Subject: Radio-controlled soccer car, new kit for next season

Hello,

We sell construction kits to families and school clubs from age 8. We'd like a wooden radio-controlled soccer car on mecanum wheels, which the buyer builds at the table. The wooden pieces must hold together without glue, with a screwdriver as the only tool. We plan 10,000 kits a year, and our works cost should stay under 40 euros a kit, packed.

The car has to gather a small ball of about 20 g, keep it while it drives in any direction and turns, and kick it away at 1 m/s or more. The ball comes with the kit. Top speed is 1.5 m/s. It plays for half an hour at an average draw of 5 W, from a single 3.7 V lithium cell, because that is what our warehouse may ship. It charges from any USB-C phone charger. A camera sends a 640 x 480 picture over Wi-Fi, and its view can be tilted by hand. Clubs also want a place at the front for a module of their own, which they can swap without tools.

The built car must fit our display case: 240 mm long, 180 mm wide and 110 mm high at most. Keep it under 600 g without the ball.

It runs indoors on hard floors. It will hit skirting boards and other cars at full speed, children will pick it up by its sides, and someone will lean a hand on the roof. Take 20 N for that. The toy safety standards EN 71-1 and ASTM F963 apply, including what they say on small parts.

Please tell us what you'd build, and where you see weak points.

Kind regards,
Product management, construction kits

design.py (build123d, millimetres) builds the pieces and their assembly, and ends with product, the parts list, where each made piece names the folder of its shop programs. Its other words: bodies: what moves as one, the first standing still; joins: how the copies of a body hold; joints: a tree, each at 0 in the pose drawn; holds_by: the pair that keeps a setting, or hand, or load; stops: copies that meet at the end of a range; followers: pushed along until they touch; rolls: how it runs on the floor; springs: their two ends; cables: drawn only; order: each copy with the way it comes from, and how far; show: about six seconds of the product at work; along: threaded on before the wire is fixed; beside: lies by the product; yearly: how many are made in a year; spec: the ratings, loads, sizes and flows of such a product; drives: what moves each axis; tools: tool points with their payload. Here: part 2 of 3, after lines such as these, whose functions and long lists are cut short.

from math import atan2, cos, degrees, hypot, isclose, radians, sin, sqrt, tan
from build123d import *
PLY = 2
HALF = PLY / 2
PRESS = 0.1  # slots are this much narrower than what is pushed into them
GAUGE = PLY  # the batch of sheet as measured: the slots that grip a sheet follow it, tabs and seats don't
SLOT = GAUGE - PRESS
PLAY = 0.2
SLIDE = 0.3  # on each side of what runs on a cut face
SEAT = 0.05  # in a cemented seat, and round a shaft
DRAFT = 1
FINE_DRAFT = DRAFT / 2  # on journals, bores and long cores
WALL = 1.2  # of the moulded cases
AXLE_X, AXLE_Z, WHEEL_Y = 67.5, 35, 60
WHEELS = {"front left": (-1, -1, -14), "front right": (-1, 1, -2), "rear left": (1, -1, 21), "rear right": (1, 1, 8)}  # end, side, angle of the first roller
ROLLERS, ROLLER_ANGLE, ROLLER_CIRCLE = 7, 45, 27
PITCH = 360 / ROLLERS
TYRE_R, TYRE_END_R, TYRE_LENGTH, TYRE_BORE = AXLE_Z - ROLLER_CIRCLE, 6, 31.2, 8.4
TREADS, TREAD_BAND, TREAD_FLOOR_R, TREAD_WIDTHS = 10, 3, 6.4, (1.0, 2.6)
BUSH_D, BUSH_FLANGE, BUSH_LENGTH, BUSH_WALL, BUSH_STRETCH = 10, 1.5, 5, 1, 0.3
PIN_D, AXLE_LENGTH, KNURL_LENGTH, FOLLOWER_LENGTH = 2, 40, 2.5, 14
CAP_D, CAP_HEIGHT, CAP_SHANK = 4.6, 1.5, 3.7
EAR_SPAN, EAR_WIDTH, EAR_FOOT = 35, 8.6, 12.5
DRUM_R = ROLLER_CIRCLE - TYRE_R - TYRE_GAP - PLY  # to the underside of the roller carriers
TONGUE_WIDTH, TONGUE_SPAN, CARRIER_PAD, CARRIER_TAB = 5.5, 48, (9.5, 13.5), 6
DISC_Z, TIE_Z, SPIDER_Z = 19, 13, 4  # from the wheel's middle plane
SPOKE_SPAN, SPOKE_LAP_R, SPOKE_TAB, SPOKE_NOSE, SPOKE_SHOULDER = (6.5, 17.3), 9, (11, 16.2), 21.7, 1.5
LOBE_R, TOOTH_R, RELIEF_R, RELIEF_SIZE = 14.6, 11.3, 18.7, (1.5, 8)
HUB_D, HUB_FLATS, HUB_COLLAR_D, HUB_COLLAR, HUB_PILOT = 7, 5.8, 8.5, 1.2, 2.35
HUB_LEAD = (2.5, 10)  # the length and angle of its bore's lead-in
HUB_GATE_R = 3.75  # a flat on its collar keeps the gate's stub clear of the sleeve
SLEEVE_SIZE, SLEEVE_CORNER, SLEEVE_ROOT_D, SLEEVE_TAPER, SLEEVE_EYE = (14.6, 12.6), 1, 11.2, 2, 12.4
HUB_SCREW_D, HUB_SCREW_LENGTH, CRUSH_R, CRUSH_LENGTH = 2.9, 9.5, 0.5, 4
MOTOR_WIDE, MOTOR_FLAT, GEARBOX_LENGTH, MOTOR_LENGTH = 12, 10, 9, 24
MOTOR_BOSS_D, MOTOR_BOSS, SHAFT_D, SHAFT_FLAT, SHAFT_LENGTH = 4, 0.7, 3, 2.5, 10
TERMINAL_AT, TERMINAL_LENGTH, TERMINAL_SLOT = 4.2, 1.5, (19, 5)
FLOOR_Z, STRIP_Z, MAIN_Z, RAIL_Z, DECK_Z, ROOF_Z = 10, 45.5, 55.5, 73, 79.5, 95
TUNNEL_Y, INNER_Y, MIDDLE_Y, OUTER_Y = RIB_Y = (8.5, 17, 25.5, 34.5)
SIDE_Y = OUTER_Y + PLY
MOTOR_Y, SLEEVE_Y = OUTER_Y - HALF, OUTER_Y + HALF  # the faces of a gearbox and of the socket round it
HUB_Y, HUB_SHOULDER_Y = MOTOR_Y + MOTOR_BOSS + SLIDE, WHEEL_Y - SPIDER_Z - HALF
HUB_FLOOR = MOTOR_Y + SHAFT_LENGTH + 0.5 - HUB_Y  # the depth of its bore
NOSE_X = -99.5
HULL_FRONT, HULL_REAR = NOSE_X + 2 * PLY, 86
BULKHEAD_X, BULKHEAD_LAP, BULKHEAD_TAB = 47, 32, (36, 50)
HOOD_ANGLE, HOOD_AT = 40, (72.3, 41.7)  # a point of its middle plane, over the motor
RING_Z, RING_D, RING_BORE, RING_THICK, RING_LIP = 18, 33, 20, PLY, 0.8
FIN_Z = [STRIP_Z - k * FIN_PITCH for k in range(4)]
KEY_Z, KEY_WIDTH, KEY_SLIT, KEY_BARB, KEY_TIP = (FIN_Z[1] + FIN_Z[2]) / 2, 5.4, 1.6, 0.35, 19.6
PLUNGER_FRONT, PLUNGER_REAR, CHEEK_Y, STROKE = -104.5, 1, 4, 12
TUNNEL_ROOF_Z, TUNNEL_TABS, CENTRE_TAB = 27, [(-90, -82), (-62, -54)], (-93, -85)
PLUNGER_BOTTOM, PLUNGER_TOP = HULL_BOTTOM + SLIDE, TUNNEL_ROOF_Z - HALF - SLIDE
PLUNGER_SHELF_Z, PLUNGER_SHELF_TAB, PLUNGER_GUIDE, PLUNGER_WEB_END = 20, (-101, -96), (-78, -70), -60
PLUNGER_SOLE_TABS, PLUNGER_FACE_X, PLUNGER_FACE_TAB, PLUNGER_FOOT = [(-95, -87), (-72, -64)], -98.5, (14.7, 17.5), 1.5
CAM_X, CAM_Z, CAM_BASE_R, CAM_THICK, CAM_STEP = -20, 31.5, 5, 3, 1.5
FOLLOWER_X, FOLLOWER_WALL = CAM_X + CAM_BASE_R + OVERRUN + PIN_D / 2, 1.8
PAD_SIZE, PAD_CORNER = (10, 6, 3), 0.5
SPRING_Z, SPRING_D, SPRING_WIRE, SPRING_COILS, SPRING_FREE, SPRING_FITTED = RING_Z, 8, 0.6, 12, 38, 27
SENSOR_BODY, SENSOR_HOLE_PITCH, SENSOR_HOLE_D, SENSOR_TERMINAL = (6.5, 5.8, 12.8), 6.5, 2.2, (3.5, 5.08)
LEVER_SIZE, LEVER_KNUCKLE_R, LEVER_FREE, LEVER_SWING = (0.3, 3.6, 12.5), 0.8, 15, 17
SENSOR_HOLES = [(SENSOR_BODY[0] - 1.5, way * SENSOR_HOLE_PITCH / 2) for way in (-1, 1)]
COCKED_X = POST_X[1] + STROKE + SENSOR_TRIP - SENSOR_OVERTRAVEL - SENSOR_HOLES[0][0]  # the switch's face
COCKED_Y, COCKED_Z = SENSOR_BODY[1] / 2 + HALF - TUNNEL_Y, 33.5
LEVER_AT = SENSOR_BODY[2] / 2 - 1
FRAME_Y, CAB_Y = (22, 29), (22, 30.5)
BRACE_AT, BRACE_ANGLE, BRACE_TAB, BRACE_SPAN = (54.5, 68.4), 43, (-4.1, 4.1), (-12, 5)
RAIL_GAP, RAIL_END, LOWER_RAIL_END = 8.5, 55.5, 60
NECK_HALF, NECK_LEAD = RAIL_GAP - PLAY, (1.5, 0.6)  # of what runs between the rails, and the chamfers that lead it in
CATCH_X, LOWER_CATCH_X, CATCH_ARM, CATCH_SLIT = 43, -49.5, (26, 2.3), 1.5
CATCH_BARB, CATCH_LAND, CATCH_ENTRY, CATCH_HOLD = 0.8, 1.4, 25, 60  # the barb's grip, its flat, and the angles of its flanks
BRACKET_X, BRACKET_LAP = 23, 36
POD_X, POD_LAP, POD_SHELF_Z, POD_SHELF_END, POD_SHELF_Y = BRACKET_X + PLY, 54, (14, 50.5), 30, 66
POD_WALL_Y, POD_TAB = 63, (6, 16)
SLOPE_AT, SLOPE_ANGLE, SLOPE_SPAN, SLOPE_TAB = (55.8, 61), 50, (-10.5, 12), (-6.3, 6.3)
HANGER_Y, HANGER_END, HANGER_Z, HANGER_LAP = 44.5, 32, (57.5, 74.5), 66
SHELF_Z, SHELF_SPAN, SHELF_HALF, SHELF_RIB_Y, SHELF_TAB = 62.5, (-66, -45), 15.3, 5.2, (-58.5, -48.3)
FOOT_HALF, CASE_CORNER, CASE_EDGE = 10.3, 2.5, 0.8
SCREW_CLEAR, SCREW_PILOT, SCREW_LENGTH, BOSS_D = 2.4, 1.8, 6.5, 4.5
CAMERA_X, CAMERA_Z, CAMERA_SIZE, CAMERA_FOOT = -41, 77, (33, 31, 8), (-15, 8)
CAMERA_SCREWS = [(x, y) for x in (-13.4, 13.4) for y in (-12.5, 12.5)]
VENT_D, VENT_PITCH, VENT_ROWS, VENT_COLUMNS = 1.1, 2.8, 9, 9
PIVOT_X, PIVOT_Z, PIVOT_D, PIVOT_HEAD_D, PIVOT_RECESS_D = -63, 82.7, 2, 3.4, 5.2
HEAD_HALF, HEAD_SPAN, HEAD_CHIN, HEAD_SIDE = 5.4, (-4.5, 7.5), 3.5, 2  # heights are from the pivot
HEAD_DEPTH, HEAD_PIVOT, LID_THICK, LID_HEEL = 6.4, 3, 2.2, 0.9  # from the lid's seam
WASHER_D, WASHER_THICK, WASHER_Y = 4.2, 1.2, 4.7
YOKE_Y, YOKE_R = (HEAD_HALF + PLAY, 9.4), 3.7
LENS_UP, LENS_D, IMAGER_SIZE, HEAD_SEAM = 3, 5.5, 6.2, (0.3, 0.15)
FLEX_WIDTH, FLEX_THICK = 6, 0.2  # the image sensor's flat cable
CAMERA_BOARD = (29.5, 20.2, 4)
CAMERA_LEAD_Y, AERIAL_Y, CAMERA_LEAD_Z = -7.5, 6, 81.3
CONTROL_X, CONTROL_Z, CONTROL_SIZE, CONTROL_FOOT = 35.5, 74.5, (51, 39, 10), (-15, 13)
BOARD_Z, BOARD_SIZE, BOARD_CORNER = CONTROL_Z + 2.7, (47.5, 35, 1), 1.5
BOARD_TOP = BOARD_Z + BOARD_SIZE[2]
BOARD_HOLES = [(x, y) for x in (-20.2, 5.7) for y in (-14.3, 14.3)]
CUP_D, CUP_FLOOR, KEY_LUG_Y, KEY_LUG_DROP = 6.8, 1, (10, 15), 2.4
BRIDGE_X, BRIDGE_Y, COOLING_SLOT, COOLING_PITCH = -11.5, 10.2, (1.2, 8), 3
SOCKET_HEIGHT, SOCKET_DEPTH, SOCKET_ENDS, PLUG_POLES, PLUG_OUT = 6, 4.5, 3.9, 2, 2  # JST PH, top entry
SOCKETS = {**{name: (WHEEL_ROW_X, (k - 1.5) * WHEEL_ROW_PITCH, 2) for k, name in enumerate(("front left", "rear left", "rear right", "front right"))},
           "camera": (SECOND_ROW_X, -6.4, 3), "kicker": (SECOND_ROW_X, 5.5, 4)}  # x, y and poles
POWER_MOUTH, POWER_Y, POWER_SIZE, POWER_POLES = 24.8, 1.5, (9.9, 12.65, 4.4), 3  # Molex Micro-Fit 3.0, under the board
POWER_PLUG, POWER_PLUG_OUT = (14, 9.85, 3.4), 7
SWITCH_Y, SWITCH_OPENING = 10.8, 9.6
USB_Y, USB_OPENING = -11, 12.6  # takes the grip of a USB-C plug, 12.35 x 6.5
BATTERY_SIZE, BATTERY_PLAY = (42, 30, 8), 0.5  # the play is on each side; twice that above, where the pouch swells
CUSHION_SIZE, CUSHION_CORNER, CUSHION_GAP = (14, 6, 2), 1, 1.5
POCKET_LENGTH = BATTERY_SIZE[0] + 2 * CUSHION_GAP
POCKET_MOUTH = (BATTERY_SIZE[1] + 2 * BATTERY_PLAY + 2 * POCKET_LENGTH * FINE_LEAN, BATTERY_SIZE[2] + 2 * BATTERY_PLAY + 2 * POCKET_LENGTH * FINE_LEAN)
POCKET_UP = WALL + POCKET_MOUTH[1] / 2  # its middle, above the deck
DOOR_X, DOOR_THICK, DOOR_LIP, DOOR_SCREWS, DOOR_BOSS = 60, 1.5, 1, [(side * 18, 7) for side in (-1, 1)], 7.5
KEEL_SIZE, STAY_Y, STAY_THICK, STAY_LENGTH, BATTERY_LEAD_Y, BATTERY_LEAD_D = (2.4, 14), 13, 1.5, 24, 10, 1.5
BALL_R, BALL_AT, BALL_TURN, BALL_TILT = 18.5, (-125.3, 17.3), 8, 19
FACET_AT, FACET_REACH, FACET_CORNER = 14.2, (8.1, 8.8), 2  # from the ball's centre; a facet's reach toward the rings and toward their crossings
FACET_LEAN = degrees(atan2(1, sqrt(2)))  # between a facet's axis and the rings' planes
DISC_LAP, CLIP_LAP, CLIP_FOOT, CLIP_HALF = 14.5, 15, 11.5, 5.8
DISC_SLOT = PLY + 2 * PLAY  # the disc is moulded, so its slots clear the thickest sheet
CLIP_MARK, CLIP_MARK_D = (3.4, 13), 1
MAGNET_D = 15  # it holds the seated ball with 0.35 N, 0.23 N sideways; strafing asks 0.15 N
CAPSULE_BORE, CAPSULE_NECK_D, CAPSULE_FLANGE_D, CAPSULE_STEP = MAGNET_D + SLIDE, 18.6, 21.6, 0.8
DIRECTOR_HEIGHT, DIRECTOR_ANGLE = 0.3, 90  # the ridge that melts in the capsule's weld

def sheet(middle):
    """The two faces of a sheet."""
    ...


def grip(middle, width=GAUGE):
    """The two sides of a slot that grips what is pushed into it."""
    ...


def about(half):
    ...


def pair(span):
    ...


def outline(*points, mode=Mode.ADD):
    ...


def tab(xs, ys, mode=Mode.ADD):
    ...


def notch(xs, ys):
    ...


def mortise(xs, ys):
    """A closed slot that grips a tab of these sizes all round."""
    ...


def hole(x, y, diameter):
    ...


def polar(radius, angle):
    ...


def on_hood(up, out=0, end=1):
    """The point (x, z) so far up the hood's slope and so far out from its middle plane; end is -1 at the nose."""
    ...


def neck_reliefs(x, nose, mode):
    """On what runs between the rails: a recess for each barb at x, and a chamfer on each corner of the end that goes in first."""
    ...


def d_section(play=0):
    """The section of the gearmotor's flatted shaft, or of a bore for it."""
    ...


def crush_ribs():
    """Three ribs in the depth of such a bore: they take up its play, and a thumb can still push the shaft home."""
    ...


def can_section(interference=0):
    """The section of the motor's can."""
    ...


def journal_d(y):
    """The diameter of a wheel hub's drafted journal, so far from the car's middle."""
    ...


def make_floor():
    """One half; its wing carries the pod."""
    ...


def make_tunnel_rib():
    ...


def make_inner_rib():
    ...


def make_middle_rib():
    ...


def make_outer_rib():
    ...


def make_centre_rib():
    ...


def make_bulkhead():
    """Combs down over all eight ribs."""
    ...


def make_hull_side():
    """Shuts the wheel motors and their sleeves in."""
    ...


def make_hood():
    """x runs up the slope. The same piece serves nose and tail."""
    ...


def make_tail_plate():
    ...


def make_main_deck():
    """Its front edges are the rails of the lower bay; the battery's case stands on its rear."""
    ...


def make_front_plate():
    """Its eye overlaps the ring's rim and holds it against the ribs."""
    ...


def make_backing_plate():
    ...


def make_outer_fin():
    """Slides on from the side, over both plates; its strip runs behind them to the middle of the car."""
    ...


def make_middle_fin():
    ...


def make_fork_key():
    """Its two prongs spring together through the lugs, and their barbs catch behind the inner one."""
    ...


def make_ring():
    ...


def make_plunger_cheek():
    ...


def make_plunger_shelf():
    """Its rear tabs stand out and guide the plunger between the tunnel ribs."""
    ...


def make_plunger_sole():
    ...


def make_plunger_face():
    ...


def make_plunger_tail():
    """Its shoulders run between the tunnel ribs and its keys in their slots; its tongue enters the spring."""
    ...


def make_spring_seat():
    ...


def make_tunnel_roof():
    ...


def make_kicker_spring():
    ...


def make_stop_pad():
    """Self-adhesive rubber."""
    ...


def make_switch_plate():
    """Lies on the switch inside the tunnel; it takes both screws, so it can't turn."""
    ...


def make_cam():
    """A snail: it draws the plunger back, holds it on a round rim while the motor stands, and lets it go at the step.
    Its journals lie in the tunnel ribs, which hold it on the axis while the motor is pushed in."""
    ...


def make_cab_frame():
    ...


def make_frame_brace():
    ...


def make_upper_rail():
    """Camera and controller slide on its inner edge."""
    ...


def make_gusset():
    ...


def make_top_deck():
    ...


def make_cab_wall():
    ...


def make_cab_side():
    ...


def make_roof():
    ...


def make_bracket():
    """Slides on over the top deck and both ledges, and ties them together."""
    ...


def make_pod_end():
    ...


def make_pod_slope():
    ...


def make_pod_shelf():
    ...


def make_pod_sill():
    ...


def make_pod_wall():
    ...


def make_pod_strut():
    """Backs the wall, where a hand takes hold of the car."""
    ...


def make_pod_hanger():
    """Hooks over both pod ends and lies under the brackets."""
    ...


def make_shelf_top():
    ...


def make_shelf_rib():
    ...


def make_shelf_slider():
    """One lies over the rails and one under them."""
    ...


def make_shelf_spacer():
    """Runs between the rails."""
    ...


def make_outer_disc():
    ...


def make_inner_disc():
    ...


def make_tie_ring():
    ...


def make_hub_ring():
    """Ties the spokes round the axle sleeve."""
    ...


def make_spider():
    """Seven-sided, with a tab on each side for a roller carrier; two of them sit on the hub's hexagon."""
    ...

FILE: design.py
def make_spoke():
    """x is radial, y runs along the axle. The outer disc is pushed on over its nose, down to the shoulder."""
    with BuildPart() as spoke:
        with BuildSketch():
            (inner, outer), shoulder, face = SPOKE_SPAN, DISC_Z - HALF, DISC_Z + HALF
            rim, ledge_r, brow, root = RELIEF_R + PRESS / 2, RELIEF_R + SPOKE_SHOULDER, (10.5, SPOKE_NOSE - 0.3), (inner, shoulder - 2)
            with BuildLine():
                Polyline(root, (inner, -shoulder), (outer, -shoulder), (outer, shoulder - 3), (ledge_r, shoulder - SPOKE_SHOULDER), (ledge_r, shoulder), (rim, shoulder), (rim, face))
                ThreePointArc((rim, face), (13.5, SPOKE_NOSE), brow)
                RadiusArc(brow, root, -5.7)
            make_face()
            tab(SPOKE_TAB, (-face, -shoulder))
            for z in (*about(TIE_Z), *about(SPIDER_Z)):
                notch((inner, SPOKE_LAP_R), grip(z))
        extrude(amount=HALF, both=True)
    return spoke.part


def make_roller_carrier():
    """Its arms lie along x, with the face grain. Turned over, it serves the wheels of the other hand."""
    with BuildPart() as carrier:
        with BuildSketch():
            Rectangle(EAR_SPAN, EAR_WIDTH)
            SlotOverall(TONGUE_SPAN, TONGUE_WIDTH)
            with Locations(Rot(0, 0, -ROLLER_ANGLE)):
                Rectangle(*CARRIER_PAD)
                for z in about(SPIDER_Z):
                    mortise(about(CARRIER_TAB / 2), sheet(z))
        extrude(amount=HALF, both=True)
    return carrier.part


def make_roller_ear():
    with BuildPart() as ear:
        with BuildSketch() as face:
            tab((-EAR_FOOT, 0), about(EAR_WIDTH / 2))
            fillet(face.vertices().group_by(Axis.X)[0], 1)
            Circle(EAR_WIDTH / 2)
            hole(0, 0, CAP_SHANK + PLAY / 2)
            mortise(sheet(DRUM_R + HALF - ROLLER_CIRCLE), about(TONGUE_WIDTH / 2))
        extrude(amount=HALF, both=True)
    return ear.part


def make_tyre():
    """The barrel's arc keeps the wheel round. The tread slots run out toward the ends, so the mould parts at the middle band."""
    half, lean = TYRE_LENGTH / 2, tan(radians(DRAFT / 2))
    with BuildPart() as tyre:
        with BuildSketch(Plane.XZ) as section:
            with BuildLine():
                ThreePointArc((TYRE_END_R, -half), (TYRE_R, 0), (TYRE_END_R, half))
                Polyline((TYRE_END_R, half), (TYRE_BORE / 2, half), (TYRE_BORE / 2 - half * lean, 0), (TYRE_BORE / 2, -half), (TYRE_END_R, -half))
            make_face()
            fillet([v for v in section.vertices() if abs(v.X - TYRE_END_R) < 0.01], 0.6)
        revolve(axis=Axis.Z)
        with BuildPart(mode=Mode.PRIVATE) as slot:
            for z, grow in ((TREAD_BAND / 2, 0), (half, 1.2 * half * lean)):
                with BuildSketch(Plane.XY.offset(z)):
                    floor, mouth = (width / 2 + grow for width in TREAD_WIDTHS)
                    outline((TREAD_FLOOR_R - grow, -floor), (TYRE_R, -mouth), (TYRE_R, mouth), (TREAD_FLOOR_R - grow, floor))
            loft()
            mirror(about=Plane.XY)
        with PolarLocations(0, TREADS, 180 / TREADS):
            add(slot.part, mode=Mode.SUBTRACT)
    return tyre.part


def make_roller_bush():
    with BuildPart() as bush:
        with BuildSketch():
            Circle(BUSH_D / 2)
        extrude(amount=BUSH_FLANGE)
        fillet(bush.edges().sort_by(Axis.Z)[-1], 0.6)
        with BuildSketch():
            Circle((TYRE_BORE + BUSH_STRETCH) / 2)
        extrude(amount=-BUSH_LENGTH, taper=DRAFT / 2)
        chamfer(bush.edges().sort_by(Axis.Z)[0], 0.3)
        with BuildSketch(Plane.XY.offset(-BUSH_LENGTH)):  # cored out
            Circle((TYRE_BORE + BUSH_STRETCH) / 2 - BUSH_WALL)
            hole(0, 0, PIN_D + SLIDE + 2 * BUSH_WALL)
        extrude(amount=BUSH_LENGTH, taper=DRAFT, mode=Mode.SUBTRACT)
        Hole((PIN_D + SLIDE) / 2)
    return bush.part


def make_axle_cap():
    """Pushed onto the axle's knurl; its head keeps the ear on the tongue."""
    with BuildPart() as cap:
        with BuildSketch():
            Circle(CAP_D / 2)
        extrude(amount=CAP_HEIGHT)
        fillet(cap.edges().sort_by(Axis.Z)[-1], 0.9)
        with BuildSketch():
            Circle(CAP_SHANK / 2)
        extrude(amount=-PLY)
        with BuildSketch(Plane.XY.offset(-PLY)):
            Circle(PIN_D / 2)
        extrude(amount=(AXLE_LENGTH - EAR_SPAN) / 2, mode=Mode.SUBTRACT)
    return cap.part


def make_hub():
    """It runs in the sleeve, which its collar can't leave; the motor's shaft only turns it.
    The wheel goes on over the hexagon down to the journal's end, and the screw clamps it there."""
    shoulder, hexagon = HUB_SHOULDER_Y - HUB_Y, 2 * SPIDER_Z + PLY - PRESS
    with BuildPart() as hub:
        with BuildSketch(Plane.XZ):
            outline((0, 0), (HUB_COLLAR_D / 2, 0), (HUB_COLLAR_D / 2, HUB_COLLAR), (journal_d(HUB_Y + HUB_COLLAR) / 2, HUB_COLLAR), (HUB_D / 2, shoulder), (0, shoulder))
        revolve(axis=Axis.Z)
        with BuildSketch():
            tab((HUB_GATE_R, HUB_COLLAR_D), about(HUB_COLLAR_D / 2))
        extrude(amount=HUB_COLLAR, mode=Mode.SUBTRACT)
        with BuildSketch(Plane.XY.offset(shoulder)):
            RegularPolygon(HUB_FLATS / 2, 6, major_radius=False)
        extrude(amount=hexagon, taper=FINE_DRAFT)
        chamfer(hub.edges().group_by(Axis.Z)[-1], 0.4)
        extrude(d_section(SEAT), amount=HUB_FLOOR, mode=Mode.SUBTRACT)
        extrude(Pos(0, 0, HUB_LEAD[0]) * d_section(SEAT), amount=-HUB_LEAD[0], taper=-HUB_LEAD[1], mode=Mode.SUBTRACT)
        extrude(Pos(0, 0, HUB_FLOOR) * crush_ribs(), amount=-CRUSH_LENGTH)
        with BuildSketch(Plane.XY.offset(shoulder + hexagon)):
            Circle(HUB_PILOT / 2)
        extrude(amount=HUB_FLOOR - shoulder - hexagon, taper=FINE_DRAFT, mode=Mode.SUBTRACT)
    return hub.part


def make_axle_sleeve():
    """The wheel's bearing. Its socket takes the gearbox and sits in the outer rib, its tongues in the middle rib;
    its tube reaches almost to the wheel's middle, so that weight and knocks pass the motor by."""
    nose, floor, chamber = HUB_SHOULDER_Y - PLAY - SLEEVE_Y, MOTOR_Y - SLEEVE_Y, HUB_Y + HUB_COLLAR + PLAY - SLEEVE_Y
    foot = MIDDLE_Y - HALF - SLEEVE_Y
    with BuildPart() as sleeve:
        with BuildSketch():
            RectangleRounded(*SLEEVE_SIZE, SLEEVE_CORNER)
        extrude(amount=foot, taper=FINE_DRAFT)
        with BuildSketch(Plane.XY.offset(floor)):
            Rectangle(MOTOR_WIDE + SEAT, MOTOR_FLAT + SEAT)
        extrude(amount=foot - floor, taper=-FINE_DRAFT, mode=Mode.SUBTRACT)
        with BuildSketch(Plane.XY.offset(foot)):
            for ys in pair((MOTOR_FLAT / 2, SLEEVE_SIZE[1])):
                tab(about(SLEEVE_SIZE[0]), ys)
        extrude(amount=PLY, mode=Mode.SUBTRACT)
        chamfer(sleeve.edges().group_by(Axis.Z)[0].filter_by(Axis.Y), 0.3)
        with BuildSketch():
            Circle(SLEEVE_ROOT_D / 2)
        extrude(amount=nose, taper=SLEEVE_TAPER)
        with BuildSketch(Plane.XZ):
            bore = [((journal_d(SLEEVE_Y + z) + PLAY) / 2, z) for z in (chamber, nose)]
            outline((0, floor), (HUB_COLLAR_D / 2 + PLAY, floor), (HUB_COLLAR_D / 2 + PLAY, chamber), *bore, (0, nose))
        revolve(axis=Axis.Z, mode=Mode.SUBTRACT)
    return sleeve.part


# Moulded modules

def module_base(size, height, foot, catch, nose, lips):
    """A base plate with a hollow foot, grooved on both sides for the upper rails. height: where its underside lies in the car; nose: the foot's leading end."""
    rail, length, middle = RAIL_Z - height, foot[1] - foot[0], sum(foot) / 2
    with BuildPart() as base:
        with BuildSketch():
            RectangleRounded(*size[:2], CASE_CORNER)
        extrude(amount=WALL)
        with BuildSketch(), Locations((middle, 0)):
            Rectangle(length, 2 * FOOT_HALF)
        extrude(amount=rail - HALF - SLIDE - WALL, taper=DRAFT)
        for half, floor in ((FOOT_HALF - WALL - 0.1, rail + HALF + WALL), (NECK_HALF - WALL - CATCH_BARB, rail - HALF - SLIDE)):
            with BuildSketch(Plane.XY.offset(WALL)), Locations((middle, 0)):
                Rectangle(length - 2 * WALL, 2 * half)
            extrude(amount=floor - WALL, taper=DRAFT, mode=Mode.SUBTRACT)
        with BuildSketch(Plane.YZ.offset(foot[0])):
            for ys in pair((NECK_HALF, FOOT_HALF)):
                tab(ys, (rail - HALF - SLIDE, rail + HALF))
        extrude(amount=length, mode=Mode.SUBTRACT)
        with BuildSketch(Plane.XY.offset(rail)):
            neck_reliefs(catch, nose, Mode.ADD)
        extrude(amount=HALF, both=True, mode=Mode.SUBTRACT)
        with BuildSketch(Plane.XY.offset(WALL)):  # lips that locate the cover
            inside = size[1] / 2 - WALL - 0.1
            for ys in pair((inside - 1, inside)):
                tab(lips, ys)
        extrude(amount=1)
    return base.part


def module_cover(size, bosses, boss_foot):
    """A drafted shell that stands on z = 0, with screw bosses down to boss_foot."""
    height = size[2] - WALL
    with BuildPart() as cover:
        with BuildSketch():
            RectangleRounded(*size[:2], CASE_CORNER)
        extrude(amount=height, taper=DRAFT)
        fillet(cover.edges().group_by(Axis.Z)[-1], CASE_EDGE)
        with BuildSketch():
            RectangleRounded(size[0] - 2 * WALL, size[1] - 2 * WALL, CASE_CORNER - WALL)
        extrude(amount=height - WALL, taper=DRAFT, mode=Mode.SUBTRACT)
        fillet(cover.faces().filter_by(Plane.XY).sort_by(Axis.Z)[-2].edges(), WALL / 3)
        with BuildSketch(Plane.XY.offset(boss_foot)), Locations(*bosses):
            Circle(BOSS_D / 2)
        extrude(amount=height - WALL - boss_foot, taper=-DRAFT)
        with BuildSketch(Plane.XY.offset(boss_foot)), Locations(*bosses):
            Circle(SCREW_PILOT / 2)
        extrude(amount=height - 1 - boss_foot, taper=DRAFT / 2, mode=Mode.SUBTRACT)
    return cover.part


def make_camera_base():
    with BuildPart() as base:
        add(module_base(CAMERA_SIZE, CAMERA_Z, CAMERA_FOOT, -CATCH_X - CAMERA_X, CAMERA_FOOT[1], about(5)))
        with Locations(*CAMERA_SCREWS):
            Hole(SCREW_CLEAR / 2)
    return base.part


def yoke_blank():
    """The two drafted prisms that the cheeks of the camera's yoke are cut from."""
    with BuildPart() as blank:
        with BuildSketch():
            for ys in pair(YOKE_Y):
                tab((PIVOT_X - CAMERA_X - 2 * YOKE_R, WALL / 2 - CAMERA_SIZE[0] / 2), ys)
        extrude(amount=CAMERA_SIZE[2] + YOKE_R, taper=DRAFT)
    return blank.part


def make_camera_cover():
    height, front = CAMERA_SIZE[2] - WALL, -CAMERA_SIZE[0] / 2
    pivot = (PIVOT_X - CAMERA_X, PIVOT_Z - CAMERA_Z - WALL)
    with BuildPart() as cover:
        with BuildSketch(Plane.XZ):
            with Locations(pivot):
                Circle(YOKE_R)
            outline((pivot[0], pivot[1] - YOKE_R), (front, 0), (front + WALL, 0), (front + WALL, height - CASE_EDGE), (pivot[0], height - CASE_EDGE))
        extrude(amount=YOKE_Y[1], both=True)
        add(yoke_blank(), mode=Mode.INTERSECT)
        with BuildSketch(Plane.XZ), Locations(pivot):
            Circle((PIVOT_D + PLAY) / 2)
        extrude(amount=YOKE_Y[1], both=True, mode=Mode.SUBTRACT)
        with BuildSketch(*[Plane.XZ.offset(y) for y in about(YOKE_Y[1])]), Locations(pivot):
            Circle(PIVOT_RECESS_D / 2)
        extrude(amount=WALL, both=True, mode=Mode.SUBTRACT)
        add(module_cover(CAMERA_SIZE, CAMERA_SCREWS, 0))
        with BuildSketch(Plane.XY.offset(CAMERA_BOARD[2])), Locations((-13.4, 0), (13.4, 0)):  # pegs that hold the board down
            Circle(0.8)
        extrude(amount=height - WALL - CAMERA_BOARD[2])
        with BuildSketch(Plane.XY.offset(height)):
            for row in range(VENT_ROWS):
                count = VENT_COLUMNS - 1 + row % 2
                with Locations(((row - (VENT_ROWS - 1) / 2) * VENT_PITCH, 0)), GridLocations(0, VENT_PITCH, 1, count):
                    Circle(VENT_D / 2)
        extrude(amount=-WALL, mode=Mode.SUBTRACT)
        rear = -front - WALL - PLAY
        for x, y, half in ((front, 0, FLEX_WIDTH / 2 + 0.5), (rear, CAMERA_LEAD_Y, 1.3), (rear, AERIAL_Y, 1.3)):  # open notches, which the leads are laid into
            with BuildSketch(Plane.YZ.offset(x)):
                outline((y - half - PLAY, 0), (y + half + PLAY, 0), (y + half, height - 2), (y - half, height - 2))
            extrude(amount=WALL + PLAY, mode=Mode.SUBTRACT)
    return cover.part


def head_section(side, wall):
    """The camera head from behind, less these walls."""
    with BuildSketch() as section:
        with Locations((0, sum(HEAD_SPAN) / 2)):
            RectangleRounded(2 * (HEAD_HALF - side), HEAD_SPAN[1] - HEAD_SPAN[0] - 2 * wall, CASE_EDGE)
    return section.sketch


def head_block(side, wall):
    """The drafted block of the head with its round chin, looking along +z."""
    (bottom, top), depth = HEAD_SPAN, HEAD_DEPTH - wall
    with BuildPart() as block:
        extrude(head_section(side, wall), amount=depth, taper=DRAFT)
        with BuildSketch(Plane.ZY) as profile:
            tab((0, depth), (bottom + wall, top - wall))
            chin, brow = profile.vertices().group_by(Axis.X)[-1].sort_by(Axis.Y)
            fillet(chin, HEAD_CHIN - wall)
            fillet(brow, CASE_EDGE - wall / 2)
        extrude(amount=HEAD_HALF, both=True, mode=Mode.INTERSECT)
    return block.part


def make_camera_head():
    with BuildPart() as head:
        add(head_block(0, 0))
        with BuildPart(mode=Mode.SUBTRACT):  # the seam, from the lens down round the chin
            with BuildSketch(Plane.XY.offset(HEAD_DEPTH)):
                tab(about(HEAD_SEAM[0] / 2), (HEAD_SPAN[0] + HEAD_CHIN / 4, LENS_UP))
            extrude(amount=-HEAD_CHIN)
            add(Pos(0, 0, -HEAD_SEAM[1]) * head_block(0, 0), mode=Mode.SUBTRACT)
        add(head_block(HEAD_SIDE, WALL), mode=Mode.SUBTRACT)
        with Locations((0, LENS_UP)):
            Hole((LENS_D + PLAY / 2) / 2)
        with BuildSketch(Plane.ZY), Locations((HEAD_PIVOT, 0)):
            Circle((PIVOT_D + SEAT) / 2)
        extrude(amount=HEAD_HALF, both=True, mode=Mode.SUBTRACT)
        with BuildSketch(*[Plane.ZY.offset(y) for y in about(HEAD_HALF)]), Locations((HEAD_PIVOT, 0)):  # seats for the friction washers
            Circle((WASHER_D + PLAY) / 2)
        extrude(amount=HEAD_HALF - WASHER_Y, both=True, mode=Mode.SUBTRACT)
    return head.part


def make_head_lid():
    """Its back stops the head when it tips up, its heel when it tips down."""
    bottom, top = HEAD_SPAN
    with BuildPart() as lid:
        extrude(head_section(0, 0), amount=-LID_THICK, taper=DRAFT)
        with BuildSketch(Plane.ZY):
            outline((-LID_THICK, bottom), (-LID_HEEL, bottom), (-LID_THICK, -1))
        extrude(amount=HEAD_HALF, both=True, mode=Mode.SUBTRACT)
        extrude(head_section(HEAD_SIDE + SEAT / 2, WALL + SEAT / 2), amount=1, taper=DRAFT)
        with BuildSketch():  # open below, it straddles the sensor's flat cable
            tab(about(FLEX_WIDTH / 2 + 0.5), (bottom, -0.5))
        extrude(amount=LID_THICK, both=True, mode=Mode.SUBTRACT)
    return lid.part


def make_friction_washer():
    """Squeezed between head and yoke, it keeps the tilt that is set by hand."""
    with BuildPart() as washer:
        with BuildSketch():
            Circle(WASHER_D / 2)
            hole(0, 0, PIVOT_D + PLAY)
        extrude(amount=WASHER_THICK)
    return washer.part


def make_pivot_pin():
    """Cemented into the head; it turns in the yoke."""
    with BuildPart() as pin:
        with BuildSketch():
            Circle(PIVOT_HEAD_D / 2)
        extrude(amount=WALL)
        fillet(pin.edges().sort_by(Axis.Z)[-1], 0.4)
        with BuildSketch():
            Circle(PIVOT_D / 2)
        extrude(amount=HEAD_HALF - HEAD_SIDE + WALL - YOKE_Y[1])
        chamfer(pin.edges().sort_by(Axis.Z)[0], 0.3)
    return pin.part


def make_control_base():
    """The board lies on four cups, which take the screws' heads. Two lugs stop it at the rails' ends, and keep it out if it is turned round."""
    seat = BOARD_Z - CONTROL_Z
    with BuildPart() as base:
        add(module_base(CONTROL_SIZE, CONTROL_Z, CONTROL_FOOT, CATCH_X - CONTROL_X, CONTROL_FOOT[0], (-12, -2)))
        with BuildSketch():
            for ys in pair(KEY_LUG_Y):
                tab((RAIL_END - CONTROL_X + SLIDE, RAIL_END - CONTROL_X + SLIDE + WALL), ys)
        extrude(amount=-KEY_LUG_DROP)
        with BuildSketch():  # the battery's socket hangs through here
            tab((POWER_MOUTH - POWER_SIZE[0] - SLIDE, CONTROL_SIZE[0]), [POWER_Y + half for half in about(POWER_SIZE[1] / 2 + SLIDE)])
        extrude(amount=WALL, mode=Mode.SUBTRACT)
        with BuildSketch(Plane.XY.offset(WALL)), Locations(*BOARD_HOLES):
            Circle(CUP_D / 2)
        extrude(amount=seat - WALL, taper=DRAFT)
        with BuildSketch(), Locations(*BOARD_HOLES):
            Circle(CUP_D / 2 - 1)
        extrude(amount=seat - CUP_FLOOR, taper=DRAFT, mode=Mode.SUBTRACT)
        with Locations(*BOARD_HOLES):
            Hole(SCREW_CLEAR / 2)
    return base.part

def make_control_cover():
    """The plugs stand out of its top, behind the roof; the switch and the charging socket face the tail."""
    height, board = CONTROL_SIZE[2] - WALL, BOARD_TOP - CONTROL_Z - WALL
    with BuildPart() as cover:
        add(module_cover(CONTROL_SIZE, BOARD_HOLES, board))
        with BuildSketch(Plane.XY.offset(height)):  # openings for the sockets, and slots over the motor drivers
            for x, y, poles in SOCKETS.values():
                with Locations((x, y)):
                    Rectangle(SOCKET_DEPTH + 2 * SLIDE, socket_width(poles) + 2 * SLIDE)
            with Locations(*[(BRIDGE_X, y) for y in about(BRIDGE_Y)]), GridLocations(COOLING_PITCH, 0, 3, 1):
                SlotOverall(*COOLING_SLOT[::-1], rotation=90)
        extrude(amount=-WALL, mode=Mode.SUBTRACT)
        for y, width, top in ((USB_Y, USB_OPENING, height - WALL), (POWER_Y, POWER_SIZE[1] + 2 * SLIDE, board - BOARD_SIZE[2] + SLIDE), (SWITCH_Y, SWITCH_OPENING, height - WALL)):
            with BuildSketch(Plane.YZ.offset(CONTROL_SIZE[0] / 2 - 2)):
                outline((y - width / 2 - PLAY, 0), (y + width / 2 + PLAY, 0), (y + width / 2, top), (y - width / 2, top))
            extrude(amount=2, mode=Mode.SUBTRACT)
    return cover.part


def make_control_board():
    """Radio microcontroller, two dual H-bridges, kicker switch, regulator, USB charger, fuse and power switch."""
    with BuildPart() as board:
        with BuildSketch():
            RectangleRounded(*BOARD_SIZE[:2], BOARD_CORNER)
            for x, y in BOARD_HOLES:
                hole(x, y, SCREW_CLEAR)
        extrude(amount=BOARD_SIZE[2])
    return board.part


# Battery case: y is up from the deck, and z runs in from the mouth

def pocket_section(grow):
    """The pocket's mouth, so much larger all round."""
    with BuildSketch() as section, Locations((0, POCKET_UP)):
        RectangleRounded(*(size + 2 * grow for size in POCKET_MOUTH), 1 + grow)
    return section.sketch


def make_battery_case():
    """A closed sleeve for the cell. Its keel sits in the main deck, and its two stays stand under the upper rails, so it can't lift out."""
    with BuildPart() as case:
        extrude(pocket_section(WALL), amount=POCKET_LENGTH + WALL, taper=FINE_DRAFT)
        with BuildSketch():
            for xs in pair((STAY_Y - STAY_THICK / 2, STAY_Y + STAY_THICK / 2)):
                tab(xs, (POCKET_UP, RAIL_Z - MAIN_Z - PLY - PLAY))
        extrude(amount=STAY_LENGTH, taper=FINE_DRAFT)
        with BuildSketch(), Locations(*DOOR_SCREWS):
            Circle(BOSS_D / 2)
        extrude(amount=DOOR_BOSS, taper=DRAFT)
        with BuildSketch():
            tab(about(KEEL_SIZE[1] / 2), (-PLY, WALL / 2))
        extrude(amount=KEEL_SIZE[0])
        chamfer(case.faces().sort_by(Axis.Y)[0].edges().filter_by(Axis.Z), 0.4)
        extrude(pocket_section(0), amount=POCKET_LENGTH, taper=FINE_DRAFT, mode=Mode.SUBTRACT)
        with BuildSketch(), Locations(*DOOR_SCREWS):
            Circle(SCREW_PILOT / 2)
        extrude(amount=DOOR_BOSS - WALL, taper=FINE_DRAFT, mode=Mode.SUBTRACT)
    return case.part


def make_battery_door():
    """Screwed on: the cell is charged where it lies, and comes out only to be replaced."""
    with BuildPart() as door:
        with BuildSketch():
            add(pocket_section(WALL - 0.1))
            with Locations((0, DOOR_SCREWS[0][1])):
                SlotCenterToCenter(DOOR_SCREWS[1][0] - DOOR_SCREWS[0][0], BOSS_D + 0.5)
            for x, y in DOOR_SCREWS:
                hole(x, y, SCREW_CLEAR)
        extrude(amount=-DOOR_THICK)
        with BuildSketch():  # lips that locate it
            for xs in pair((POCKET_MOUTH[0] / 2 - 0.1 - WALL, POCKET_MOUTH[0] / 2 - 0.1)):
                tab(xs, (WALL + 0.8, POCKET_UP))
        extrude(amount=DOOR_LIP)
        with BuildSketch():  # the leads are laid into this notch
            tab([half - BATTERY_LEAD_Y for half in about(1.5 * BATTERY_LEAD_D + SLIDE)], (WALL + BATTERY_SIZE[2] - 2, 2 * POCKET_UP))
        extrude(amount=-DOOR_THICK, mode=Mode.SUBTRACT)
    return door.part


def make_battery_cushion():
    """Self-adhesive foam, one at each end of the cell: they take up packs of 41 to 43 and soften a crash."""
    with BuildPart() as cushion:
        with BuildSketch():
            RectangleRounded(*CUSHION_SIZE[:2], CUSHION_CORNER)
        extrude(amount=CUSHION_SIZE[2])
    return cushion.part


# Ball

def make_ball_disc():
    """Moulded in one with half of the magnet's capsule: at 37 across, it doesn't fit the small-parts cylinder."""
    with BuildPart() as disc:
        with BuildSketch(Plane.XY.offset(-HALF)):
            Circle(BALL_R)
        extrude(amount=PLY, taper=DRAFT)
        with BuildSketch(Plane.XY.offset(-HALF)):
            for lap, turn in ((DISC_LAP, 0), (CLIP_LAP, 45)):
                with PolarLocations((lap + BALL_R + 1) / 2, 4, turn):
                    Rectangle(BALL_R + 1 - lap, DISC_SLOT)
        extrude(amount=PLY, taper=-DRAFT, mode=Mode.SUBTRACT)
        Hole((CAPSULE_NECK_D - PRESS) / 2)
        with BuildSketch():  # room for the neck of the capsule's cap
            Circle((CAPSULE_NECK_D + PLAY) / 2)
        extrude(amount=HALF, mode=Mode.SUBTRACT)
        add(Rot(180, 0, 0) * Pos(0, 0, HALF) * capsule_half(1))
    return disc.part


def make_ball_half():
    """Four of them slide onto the disc and grip it; two meet at each pole."""
    with BuildPart() as half:
        with BuildSketch():
            Circle(BALL_R)
            hole(0, 0, CAPSULE_NECK_D - PRESS)
            with PolarLocations((CLIP_LAP + BALL_R) / 2, 4, 45):
                Rectangle(BALL_R - CLIP_LAP, SLOT, mode=Mode.SUBTRACT)
            notch((-BALL_R, 0), about(BALL_R))
            notch((0, HALF), (-BALL_R, 0))
            notch((0, DISC_LAP), grip(0, PLY))  # the moulded disc doesn't follow the sheet
            notch((0, CAPSULE_FLANGE_D / 2 + PLAY), about(HALF + WALL + PLAY))  # clears the capsule's flanges
        extrude(amount=HALF, both=True)
    return half.part


def clip_root(face):
    """How far from a facet's axis the body of a clip passes through its inner (-1) or outer (1) face."""
    return (FACET_AT + face * HALF) * tan(radians(FACET_LEAN)) - CLIP_HALF / cos(radians(FACET_LEAN))


def make_ball_facet():
    """One lies in each eighth of the ball, under three clips."""
    with BuildPart() as facet:
        with BuildSketch() as face:
            RegularPolygon(FACET_REACH[0], 3, major_radius=False, rotation=60)
            RegularPolygon(FACET_REACH[1], 3, major_radius=False, mode=Mode.INTERSECT)
            fillet(face.vertices(), FACET_CORNER)
            with PolarLocations((clip_root(-1) + FACET_REACH[0]) / 2, 3):
                Rectangle(FACET_REACH[0] - clip_root(-1), SLOT, mode=Mode.SUBTRACT)
        extrude(amount=HALF, both=True)
    return facet.part


def ball_clip(ring):
    """Rides on a ring of this thickness and holds down the facets on both sides of it."""
    with BuildPart() as clip:
        with BuildSketch():
            on_facet = lambda across, out: Vector(-across, out).rotate(Axis.Z, -FACET_LEAN)
            tip, seat = HALF * tan(radians(30)) + 0.05, FACET_AT + HALF
            outline((0, CLIP_FOOT), (CLIP_HALF, CLIP_FOOT), on_facet(clip_root(1), seat), on_facet(tip, seat), on_facet(tip, 2 * BALL_R), (0, 2 * BALL_R))
            mirror(about=Plane.YZ)
            Circle(BALL_R, mode=Mode.INTERSECT)
            notch(grip(0, ring), (CLIP_FOOT, CLIP_LAP))
        extrude(amount=HALF, both=True)
    return clip.part


def make_ball_clip():
    return ball_clip(GAUGE)


def make_disc_clip():
    """Grips the moulded disc; a hole tells it from the clips that ride on plywood."""
    with BuildPart() as clip:
        add(ball_clip(PLY))
        with Locations(CLIP_MARK):
            Hole(CLIP_MARK_D / 2)
    return clip.part


def capsule_half(way):
    """Half of the shell in which the magnet turns to face the car's ring; its flange lies on the ball's disc at z = 0.
    Its rim is stepped for the ultrasonic weld: a spigot (way -1), which keeps the flash from the magnet,
    or a rebate (way 1, in one with the disc), whose lip carries the energy director. That is drawn as moulded, and melts as the halves close."""
    bore, skin, neck, flange = CAPSULE_BORE / 2, CAPSULE_BORE / 2 + WALL, CAPSULE_NECK_D / 2, CAPSULE_FLANGE_D / 2
    with BuildPart() as shell:
        with BuildSketch(Plane.XZ):
            with Locations((0, -HALF)):
                Circle(skin)
            notch(about(flange), (-flange - HALF, -HALF))
            tab((0, neck), (-HALF, 0))
            tab((0, flange), (0, WALL))
            hole(0, -HALF, CAPSULE_BORE)
            notch((-flange, 0), about(flange))
            tab((bore - (way > 0), (bore + neck + way * SEAT / 2) / 2), (-HALF, way * CAPSULE_STEP - HALF), Mode.ADD if way < 0 else Mode.SUBTRACT)
            if way > 0:
                crest, flank = neck - (neck - bore) / 4, DIRECTOR_HEIGHT * tan(radians(DIRECTOR_ANGLE / 2))
                outline((crest - flank, -HALF), (crest, -HALF - DIRECTOR_HEIGHT), (crest + flank, -HALF))
        revolve(axis=Axis.Z)
    return shell.part


def make_capsule_cap():
    return capsule_half(-1)


# Bought parts

def make_gearmotor():
    """N20: the gearbox's face is z = 0."""
    with BuildPart() as motor:
        with BuildSketch():
            Rectangle(MOTOR_WIDE, MOTOR_FLAT)
        extrude(amount=-GEARBOX_LENGTH)
        extrude(can_section(), amount=-MOTOR_LENGTH)
        with BuildSketch():
            Circle(MOTOR_BOSS_D / 2)
        extrude(amount=MOTOR_BOSS)
        with BuildSketch(Plane.XY.offset(-MOTOR_LENGTH)), Locations((-TERMINAL_AT, 0), (TERMINAL_AT, 0)):
            Rectangle(0.4, 1.5)
        extrude(amount=-TERMINAL_LENGTH)
        with BuildSketch():
            Circle((SHAFT_D + SEAT) / 2)
        extrude(amount=GEARBOX_LENGTH - 1, both=True, mode=Mode.SUBTRACT)
    return motor.part


def make_motor_shaft():
    with BuildPart() as shaft:
        with BuildSketch():
            Circle(SHAFT_D / 2)
        extrude(amount=1 - GEARBOX_LENGTH)
        extrude(shaft.faces().sort_by(Axis.Z)[-1], amount=MOTOR_BOSS)
        extrude(d_section(), amount=SHAFT_LENGTH)
    return shaft.part


def make_roller_axle():
    """The knurls rise to 2.2 and are drawn plain, at their mean diameter"""
    with BuildPart() as axle:
        Cylinder(PIN_D / 2, AXLE_LENGTH)
        with Locations(*[(0, 0, z) for z in about((AXLE_LENGTH - KNURL_LENGTH) / 2)]):
            Cylinder((PIN_D + PRESS) / 2, KNURL_LENGTH)
        chamfer([axle.edges().sort_by(Axis.Z)[end] for end in (0, -1)], 0.2)
    return axle.part


def make_follower_pin():
    """The tunnel ribs keep it from walking out."""
    with BuildPart() as pin:
        Cylinder(PIN_D / 2, FOLLOWER_LENGTH, align=(Align.CENTER, Align.CENTER, Align.MIN))
        chamfer(pin.edges().filter_by(GeomType.CIRCLE), 0.2)
    return pin.part


def make_screw():
    with BuildPart() as screw:
        with BuildSketch(Plane.XZ):
            outline((0, -SCREW_LENGTH), (0.2, -SCREW_LENGTH), (1.1, 1.75 - SCREW_LENGTH), (1.1, 0), (2.1, 0), (2.1, 1.05), (1.4, 1.8), (0, 1.8))
        revolve(axis=Axis.Z)
    return screw.part


def make_hub_screw():
    """DIN 968: a pan head with a collar."""
    shank = HUB_SCREW_D / 2
    with BuildPart() as screw:
        with BuildSketch(Plane.XZ):
            outline((0, -HUB_SCREW_LENGTH), (0.3, -HUB_SCREW_LENGTH), (shank, 2.1 - HUB_SCREW_LENGTH), (shank, 0), (3.75, 0), (3.75, 0.8), (2.8, 0.8), (2.6, 1.8), (1.6, 2.35), (0, 2.35))
        revolve(axis=Axis.Z)
        with BuildSketch(Plane.XY.offset(2.35)):
            Rectangle(3, 0.7)
            Rectangle(0.7, 3)
        extrude(amount=-1.4, mode=Mode.SUBTRACT)
    return screw.part


def make_switch_screw():
    with BuildPart() as screw:
        with BuildSketch(Plane.XZ):
            outline((0, -10), (1, -10), (1, 0), (2, 0), (2, 1), (1.3, 1.6), (0, 1.6))
        revolve(axis=Axis.Z)
    return screw.part


def make_plunger_switch():
    """The face under the lever is x = 0."""
    with BuildPart() as switch:
        Box(*SENSOR_BODY, align=(Align.MIN, Align.CENTER, Align.CENTER))
        with Locations(*[(SENSOR_BODY[0], 0, k * SENSOR_TERMINAL[1]) for k in (-1, 0, 1)]):
            Box(SENSOR_TERMINAL[0], 0.9, 0.4, align=(Align.MIN, Align.CENTER, Align.CENTER))
        with BuildSketch(Plane.XZ), Locations(*SENSOR_HOLES):
            Circle(SENSOR_HOLE_D / 2)
        extrude(amount=SENSOR_BODY[1], both=True, mode=Mode.SUBTRACT)
        with BuildSketch(Plane.XZ), Locations((0, LEVER_AT)):
            Circle(LEVER_KNUCKLE_R + SEAT)
        extrude(amount=LEVER_SIZE[1] / 2 + SEAT, both=True, mode=Mode.SUBTRACT)
    return switch.part


def make_switch_lever():
    """It hangs from its knuckle at the origin."""
    with BuildPart() as lever:
        with BuildSketch(Plane.XZ):
            Circle(LEVER_KNUCKLE_R)
            tab((-LEVER_KNUCKLE_R, LEVER_SIZE[0] - LEVER_KNUCKLE_R), (-LEVER_SIZE[2], 0))
        extrude(amount=LEVER_SIZE[1] / 2, both=True)
    return lever.part


def socket_width(poles):
    return (poles - 1) * PLUG_POLES + SOCKET_ENDS


def plug_section(width, depth, grow=0):
    """A plug's section, with the rib on one side that keys it."""
    with BuildSketch() as section:
        Rectangle(depth - 0.4 + 2 * grow, width + 2 * grow)
        tab((0, depth / 2 + grow), about(0.5 + grow))
    return section.sketch


def socket(poles):
    """It stands on z = 0 and opens upward."""
    with BuildPart() as housing:
        Box(SOCKET_DEPTH, socket_width(poles), SOCKET_HEIGHT, align=(Align.CENTER, Align.CENTER, Align.MIN))
        extrude(Pos(0, 0, 1.2) * plug_section(socket_width(poles) - 1, SOCKET_DEPTH - 0.8), amount=SOCKET_HEIGHT, mode=Mode.SUBTRACT)
    return housing.part


def plug(poles):
    """As it sits in its socket, with its grip above."""
    with BuildPart() as housing:
        extrude(Pos(0, 0, 1.2) * plug_section(socket_width(poles) - 1, SOCKET_DEPTH - 0.8, 0.01), amount=SOCKET_HEIGHT + PLUG_OUT - 1.2)
        with Locations((0, 0, SOCKET_HEIGHT + PLUG_OUT)):
            Box(SOCKET_DEPTH, socket_width(poles) - 0.1, 1, align=(Align.CENTER, Align.CENTER, Align.MAX))
    return housing.part


def make_socket():
    return socket(SOCKETS["front left"][2])


def make_plug():
    return plug(SOCKETS["front left"][2])


def make_camera_socket():
    return socket(SOCKETS["camera"][2])


def make_camera_plug():
    return plug(SOCKETS["camera"][2])


def make_kicker_socket():
    return socket(SOCKETS["kicker"][2])


def make_kicker_plug():
    return plug(SOCKETS["kicker"][2])


def make_power_socket():
    """The mouth is z = 0 and faces up; the board lies toward -x."""
    with BuildPart() as housing:
        Box(*POWER_SIZE[::-1], align=(Align.CENTER, Align.CENTER, Align.MAX))
        extrude(plug_section(*POWER_PLUG[1:]), amount=POWER_PLUG_OUT - POWER_PLUG[0], mode=Mode.SUBTRACT)
    return housing.part


def make_power_plug():
    """With its thumb latch."""
    with BuildPart() as housing:
        extrude(Pos(0, 0, POWER_PLUG_OUT) * plug_section(*POWER_PLUG[1:], 0.01), amount=-POWER_PLUG[0])
        with BuildSketch(Plane.XZ):
            tab((0, POWER_SIZE[2] / 2 + 1), (1, 2.5))
            tab((POWER_SIZE[2] / 2 + 0.6, POWER_SIZE[2] / 2 + 1.8), (-3.5, POWER_PLUG_OUT - 1))
        extrude(amount=1.75, both=True)
    return housing.part


def make_battery():
    with BuildPart() as cell:
        Box(*BATTERY_SIZE, align=(Align.CENTER, Align.CENTER, Align.MIN))
        fillet(cell.edges().filter_by(Axis.X), 1.5)
    return cell.part


def make_camera_board():
    with BuildPart() as board:
        Box(*CAMERA_BOARD, align=(Align.CENTER, Align.CENTER, Align.MIN))
    return board.part


def make_lens_unit():
    """Sensor block and lens barrel, looking along +z."""
    with BuildPart() as unit:
        Box(IMAGER_SIZE, IMAGER_SIZE, 2, align=(Align.CENTER, Align.CENTER, Align.MAX))
        Cylinder(IMAGER_SIZE / 2, HEAD_DEPTH - HEAD_PIVOT - WALL, align=(Align.CENTER, Align.CENTER, Align.MIN))
        Cylinder(LENS_D / 2, HEAD_DEPTH - HEAD_PIVOT, align=(Align.CENTER, Align.CENTER, Align.MIN))
        with Locations((0, 0, HEAD_DEPTH - HEAD_PIVOT)):
            Cone(1, 2, 0.6, align=(Align.CENTER, Align.CENTER, Align.MAX), mode=Mode.SUBTRACT)
    return unit.part


def make_ball_magnet():
    with BuildPart() as magnet:
        Sphere(MAGNET_D / 2)
    return magnet.part


# Places. A side is -1 for left and 1 for right; an end is -1 for the nose and 1 for the tail.

SIDES = ENDS = (-1, 1)


def level(z, side=1):
    return Pos(0, 0, z) * Rot(90 - 90 * side, 0, 0)


def lengthwise(y, end=1):
    return Pos(0, y, 0) * Rot(0, 0, 90 - 90 * end) * Rot(90, 0, 0)


def crosswise(x, side=1):
    return Plane(origin=(x, 0, 0), x_dir=(0, side, 0), z_dir=(side, 0, 0)).location


def sloped(x, y, z, end, angle):
    """For a plate whose x runs up the slope at that end of the car."""
    return Pos(x, y, z) * Rot(0, 0, 90 + 90 * end) * Rot(0, -angle, 0)


def hood_place(end):
    x, z = on_hood(0, 0, end)
    return sloped(x, 0, z, end, HOOD_ANGLE)


def slope_place(side):
    return Pos(0, side * SLOPE_AT[0], SLOPE_AT[1]) * Rot(0, 0, 90 + 90 * side) * Rot(SLOPE_ANGLE, 0, 0)


def wheel_place(end, side, angle):
    return Plane(origin=(end * AXLE_X, side * WHEEL_Y, AXLE_Z), x_dir=(sin(radians(angle)), 0, cos(radians(angle))), z_dir=(0, side, 0)).location


def motor_place(end, side, y):
    run, rise = polar(1, HOOD_ANGLE)
    return Plane(origin=(end * AXLE_X, side * y, AXLE_Z), x_dir=(-end * run, 0, rise), z_dir=(0, side, 0)).location


def along_x(x, y, z, way=1):
    return Pos(x, y, z) * Rot(0, 90 * way, 0)


WHEEL_PLACES = [wheel_place(*wheel) for wheel in WHEELS.values()]
MOTOR_PLACES, SLEEVE_PLACES = ([motor_place(end, side, y) for end, side, _ in WHEELS.values()] for y in (MOTOR_Y, SLEEVE_Y))
STATIONS = [(place * Rot(0, 0, k * PITCH), end * side) for place, (end, side, _) in zip(WHEEL_PLACES, WHEELS.values()) for k in range(ROLLERS)]  # with the wheel's hand
ROLLER_PLACES = [station * Pos(ROLLER_CIRCLE, 0, 0) * Rot(-hand * ROLLER_ANGLE, 0, 0) for station, hand in STATIONS]
ROLLER_ENDS = [place * Rot(turn, 0, 0) for place in ROLLER_PLACES for turn in (0, 180)]
CARRIER_PLACES = [station * Plane(origin=(DRUM_R + HALF, 0, 0), x_dir=(0, hand, 0), z_dir=(hand, 0, 0)).location * Rot(0, 0, ROLLER_ANGLE) for station, hand in STATIONS]
SPOKE_PLACES = [station * Rot(0, 0, PITCH / 2) * Rot(90, 0, 0) for station, _ in STATIONS]
CAM_PLACE = Pos(CAM_X, CAM_THICK / 2, CAM_Z) * Rot(90, 0, 0)
KICKER_PLACE = Pos(CAM_X, TUNNEL_Y + HALF, CAM_Z) * Rot(90, 0, 0)
HEAD_PLACE = Pos(PIVOT_X, 0, PIVOT_Z)
SENSOR_PLACE = Pos(COCKED_X, COCKED_Y, COCKED_Z)
LEVER_PLACE = SENSOR_PLACE * Pos(0, 0, LEVER_AT) * Rot(0, LEVER_FREE, 0)
SOCKET_PLACES = {name: Pos(CONTROL_X + x, y, BOARD_TOP) for name, (x, y, _) in SOCKETS.items()}
POWER_PLACE = along_x(CONTROL_X + POWER_MOUTH, POWER_Y, BOARD_Z - POWER_SIZE[2] / 2)
CASE_PLACE = Pos(DOOR_X, 0, MAIN_Z + HALF) * Rot(0, -FINE_DRAFT, 0) * crosswise(0, -1)  # leaning by its draft, it lies flat on the deck
CUSHION_PLACES = [CASE_PLACE * Pos(0, POCKET_UP, z) * Rot(0, turn, 0) for z, turn in ((POCKET_LENGTH, 180), (0, 0))]
BALL_LEAN = sin(radians(BALL_TILT)) / sqrt(2)
BALL_PLACE = Pos(*BALL_AT, BALL_R * sqrt(1 - BALL_LEAN**2) + HALF * BALL_LEAN) * Rot(0, 0, BALL_TURN) * Location((0, 0, 0), (1, -1, 0), BALL_TILT)
CAPSULE_PLACE = BALL_PLACE * Rot(0, 0, 45)  # welded with the cap's gate between two of the ball's halves
QUARTERS = [BALL_PLACE * Rot(0, 0, 90 * k) for k in range(4)]
HALF_PLACES = [quarter * Rot(90 + 180 * k, 0, 0) for k, quarter in enumerate(QUARTERS)]
FACET_PLACES = [quarter * Rot(0, 0, 45) * Rot(turn, 0, 0) * Rot(0, 90 - FACET_LEAN, 0) * Pos(0, 0, FACET_AT) for quarter in QUARTERS for turn in (0, 180)]
CLIP_RINGS = [(quarter, 45) for quarter in QUARTERS] + [(place, angle) for place in HALF_PLACES for angle in about(45)]
CLIP_PLACES = [ring * Rot(0, 0, angle - 90) * Rot(0, 90, 0) for ring, angle in CLIP_RINGS]

if __name__ == "__main__":
    floor, tunnel_rib, inner_rib, middle_rib, outer_rib = make_floor(), make_tunnel_rib(), make_inner_rib(), make_middle_rib(), make_outer_rib()
    bulkhead, hull_side, hood, cushion = make_bulkhead(), make_hull_side(), make_hood(), make_battery_cushion()
    outer_fin, middle_fin, fork_key, cheek = make_outer_fin(), make_middle_fin(), make_fork_key(), make_plunger_cheek()
    frame, brace, rail, gusset, cab_wall, cab_side, bracket = make_cab_frame(), make_frame_brace(), make_upper_rail(), make_gusset(), make_cab_wall(), make_cab_side(), make_bracket()
    pod_end, pod_slope, pod_sill, pod_shelf, pod_wall, hanger = make_pod_end(), make_pod_slope(), make_pod_sill(), make_pod_shelf(), make_pod_wall(), make_pod_hanger()
    shelf_rib, slider, ball_half, facet, clip, disc_clip = make_shelf_rib(), make_shelf_slider(), make_ball_half(), make_ball_facet(), make_ball_clip(), make_disc_clip()
    outer_disc, inner_disc, tie_ring, hub_ring, spider, spoke = make_outer_disc(), make_inner_disc(), make_tie_ring(), make_hub_ring(), make_spider(), make_spoke()
    carrier, ear, tyre, bush, cap, axle, hub = make_roller_carrier(), make_roller_ear(), make_tyre(), make_roller_bush(), make_axle_cap(), make_roller_axle(), make_hub()
    motor, shaft, screw, small_socket, small_plug = make_gearmotor(), make_motor_shaft(), make_screw(), make_socket(), make_plug()
    washer, pivot_pin, strut = make_friction_washer(), make_pivot_pin(), make_pod_strut()
    sleeve, hub_screw, switch_screw = make_axle_sleeve(), make_hub_screw(), make_switch_screw()
    assembly = Compound(children=[
        *[level(FLOOR_Z, side) * floor for side in SIDES],  # Floor
        *[lengthwise(side * TUNNEL_Y) * tunnel_rib for side in SIDES],  # Tunnel rib
        *[lengthwise(side * INNER_Y) * inner_rib for side in SIDES],  # Inner rib
        *[lengthwise(side * MIDDLE_Y) * middle_rib for side in SIDES],  # Middle rib
        *[lengthwise(side * OUTER_Y) * outer_rib for side in SIDES],  # Outer rib
        lengthwise(0) * make_centre_rib(),  # Centre rib-1
        *[crosswise(end * BULKHEAD_X) * bulkhead for end in ENDS],  # Bulkhead
        *[lengthwise(side * SIDE_Y) * hull_side for side in SIDES],  # Hull side
        *[hood_place(end) * hood for end in ENDS],  # Hood
        crosswise(HULL_REAR + HALF) * make_tail_plate(),  # Tail plate-1
        level(MAIN_Z) * make_main_deck(),  # Main deck-1
        crosswise(NOSE_X + HALF) * make_front_plate(),  # Front plate-1
        crosswise(HULL_FRONT - HALF) * make_backing_plate(),  # Backing plate-1
        *[level(z, side) * outer_fin for side in SIDES for z in (FIN_Z[0], FIN_Z[3])],  # Outer fin
        *[level(z, side) * middle_fin for side in SIDES for z in FIN_Z[1:3]],  # Middle fin
        *[Pos(0, 0, KEY_Z) * crosswise(NOSE_X - HALF, side) * fork_key for side in SIDES],  # Fork key
        along_x(HULL_FRONT, 0, RING_Z, -1) * make_ring(),  # Ring-1
        *[lengthwise(side * CHEEK_Y) * cheek for side in SIDES],  # Plunger cheek
        level(PLUNGER_SHELF_Z) * make_plunger_shelf(),  # Plunger shelf-1
        level(PLUNGER_BOTTOM + HALF) * make_plunger_sole(),  # Plunger sole-1
        crosswise(PLUNGER_FACE_X) * make_plunger_face(),  # Plunger face-1
        level(SPRING_Z) * make_plunger_tail(),  # Plunger tail-1
        Pos(FOLLOWER_X, FOLLOWER_LENGTH / 2, CAM_Z) * Rot(90, 0, 0) * make_follower_pin(),  # Follower pin-1
        level(SPRING_Z) * make_spring_seat(),  # Spring seat-1
        level(TUNNEL_ROOF_Z) * make_tunnel_roof(),  # Tunnel roof-1
        along_x(PLUNGER_REAR, 0, SPRING_Z) * make_kicker_spring(),  # Kicker spring-1
        Pos(0, 0, TUNNEL_ROOF_Z - HALF + PAD_SIZE[1] / 2) * crosswise(HALF - BULKHEAD_X) * make_stop_pad(),  # Stop pad-1
        CAM_PLACE * make_cam(),  # Cam-1
        KICKER_PLACE * Rot(0, 0, 90) * motor,  # Kicker motor-1
        KICKER_PLACE * shaft,  # Kicker shaft-1
        SENSOR_PLACE * make_plunger_switch(),  # Plunger switch-1
        LEVER_PLACE * make_switch_lever(),  # Switch lever-1
        SENSOR_PLACE * Pos(SENSOR_HOLES[0][0], SENSOR_BODY[1] / 2, 0) * Rot(-90, 0, 0) * make_switch_plate(),  # Switch plate-1
        *[SENSOR_PLACE * Pos(x, -SENSOR_BODY[1] / 2 - PLY, z) * Rot(90, 0, 0) * switch_screw for x, z in SENSOR_HOLES],  # Switch screw
        *[lengthwise(side * y) * frame for side in SIDES for y in FRAME_Y],  # Cab frame
        *[sloped(end * BRACE_AT[0], side * sum(FRAME_Y) / 2, BRACE_AT[1], end, BRACE_ANGLE) * brace for side in SIDES for end in ENDS],  # Frame brace
        *[level(RAIL_Z, side) * rail for side in SIDES],  # Upper rail
        *[lengthwise(side * SIDE_Y, end) * gusset for side in SIDES for end in ENDS],  # Gusset
        level(DECK_Z) * make_top_deck(),  # Top deck-1
        *[lengthwise(side * CAB_Y[0]) * cab_wall for side in SIDES],  # Cab wall
        *[lengthwise(side * CAB_Y[1]) * cab_side for side in SIDES],  # Cab side
        level(ROOF_Z) * make_roof(),  # Roof-1
        *[crosswise(end * BRACKET_X, side) * bracket for side in SIDES for end in ENDS],  # Bracket
        *[crosswise(end * POD_X, side) * pod_end for side in SIDES for end in ENDS],  # Pod end
        *[slope_place(side) * pod_slope for side in SIDES],  # Pod slope
        *[level(POD_SHELF_Z[0], side) * pod_sill for side in SIDES],  # Pod sill
        *[level(POD_SHELF_Z[1], side) * pod_shelf for side in SIDES],  # Pod shelf
        *[lengthwise(side * POD_WALL_Y) * pod_wall for side in SIDES],  # Pod wall
        *[crosswise(0, side) * strut for side in SIDES],  # Pod strut
        *[lengthwise(side * HANGER_Y) * hanger for side in SIDES],  # Pod hanger
        level(SHELF_Z) * make_shelf_top(),  # Shelf top-1
        *[lengthwise(side * SHELF_RIB_Y) * shelf_rib for side in SIDES],  # Shelf rib
        *[level(z) * slider for z in (MAIN_Z - PLY, MAIN_Z + PLY)],  # Shelf slider
        level(MAIN_Z) * make_shelf_spacer(),  # Shelf spacer-1
        *[place * motor for place in MOTOR_PLACES],  # Wheel motor
        *[place * Pos(0, 0, MOTOR_Y - WHEEL_Y) * shaft for place in WHEEL_PLACES],  # Wheel shaft
        *[place * sleeve for place in SLEEVE_PLACES],  # Axle sleeve
        *[place * Pos(0, 0, HUB_Y - WHEEL_Y) * hub for place in WHEEL_PLACES],  # Hub
        *[place * Pos(0, 0, SPIDER_Z + HALF) * hub_screw for place in WHEEL_PLACES],  # Hub screw
        *[place * Pos(0, 0, DISC_Z) * outer_disc for place in WHEEL_PLACES],  # Outer disc

        *[place * Pos(0, 0, -DISC_Z) * inner_disc for place in WHEEL_PLACES],  # Inner disc
        *[place * Pos(0, 0, TIE_Z) * tie_ring for place in WHEEL_PLACES],  # Tie ring
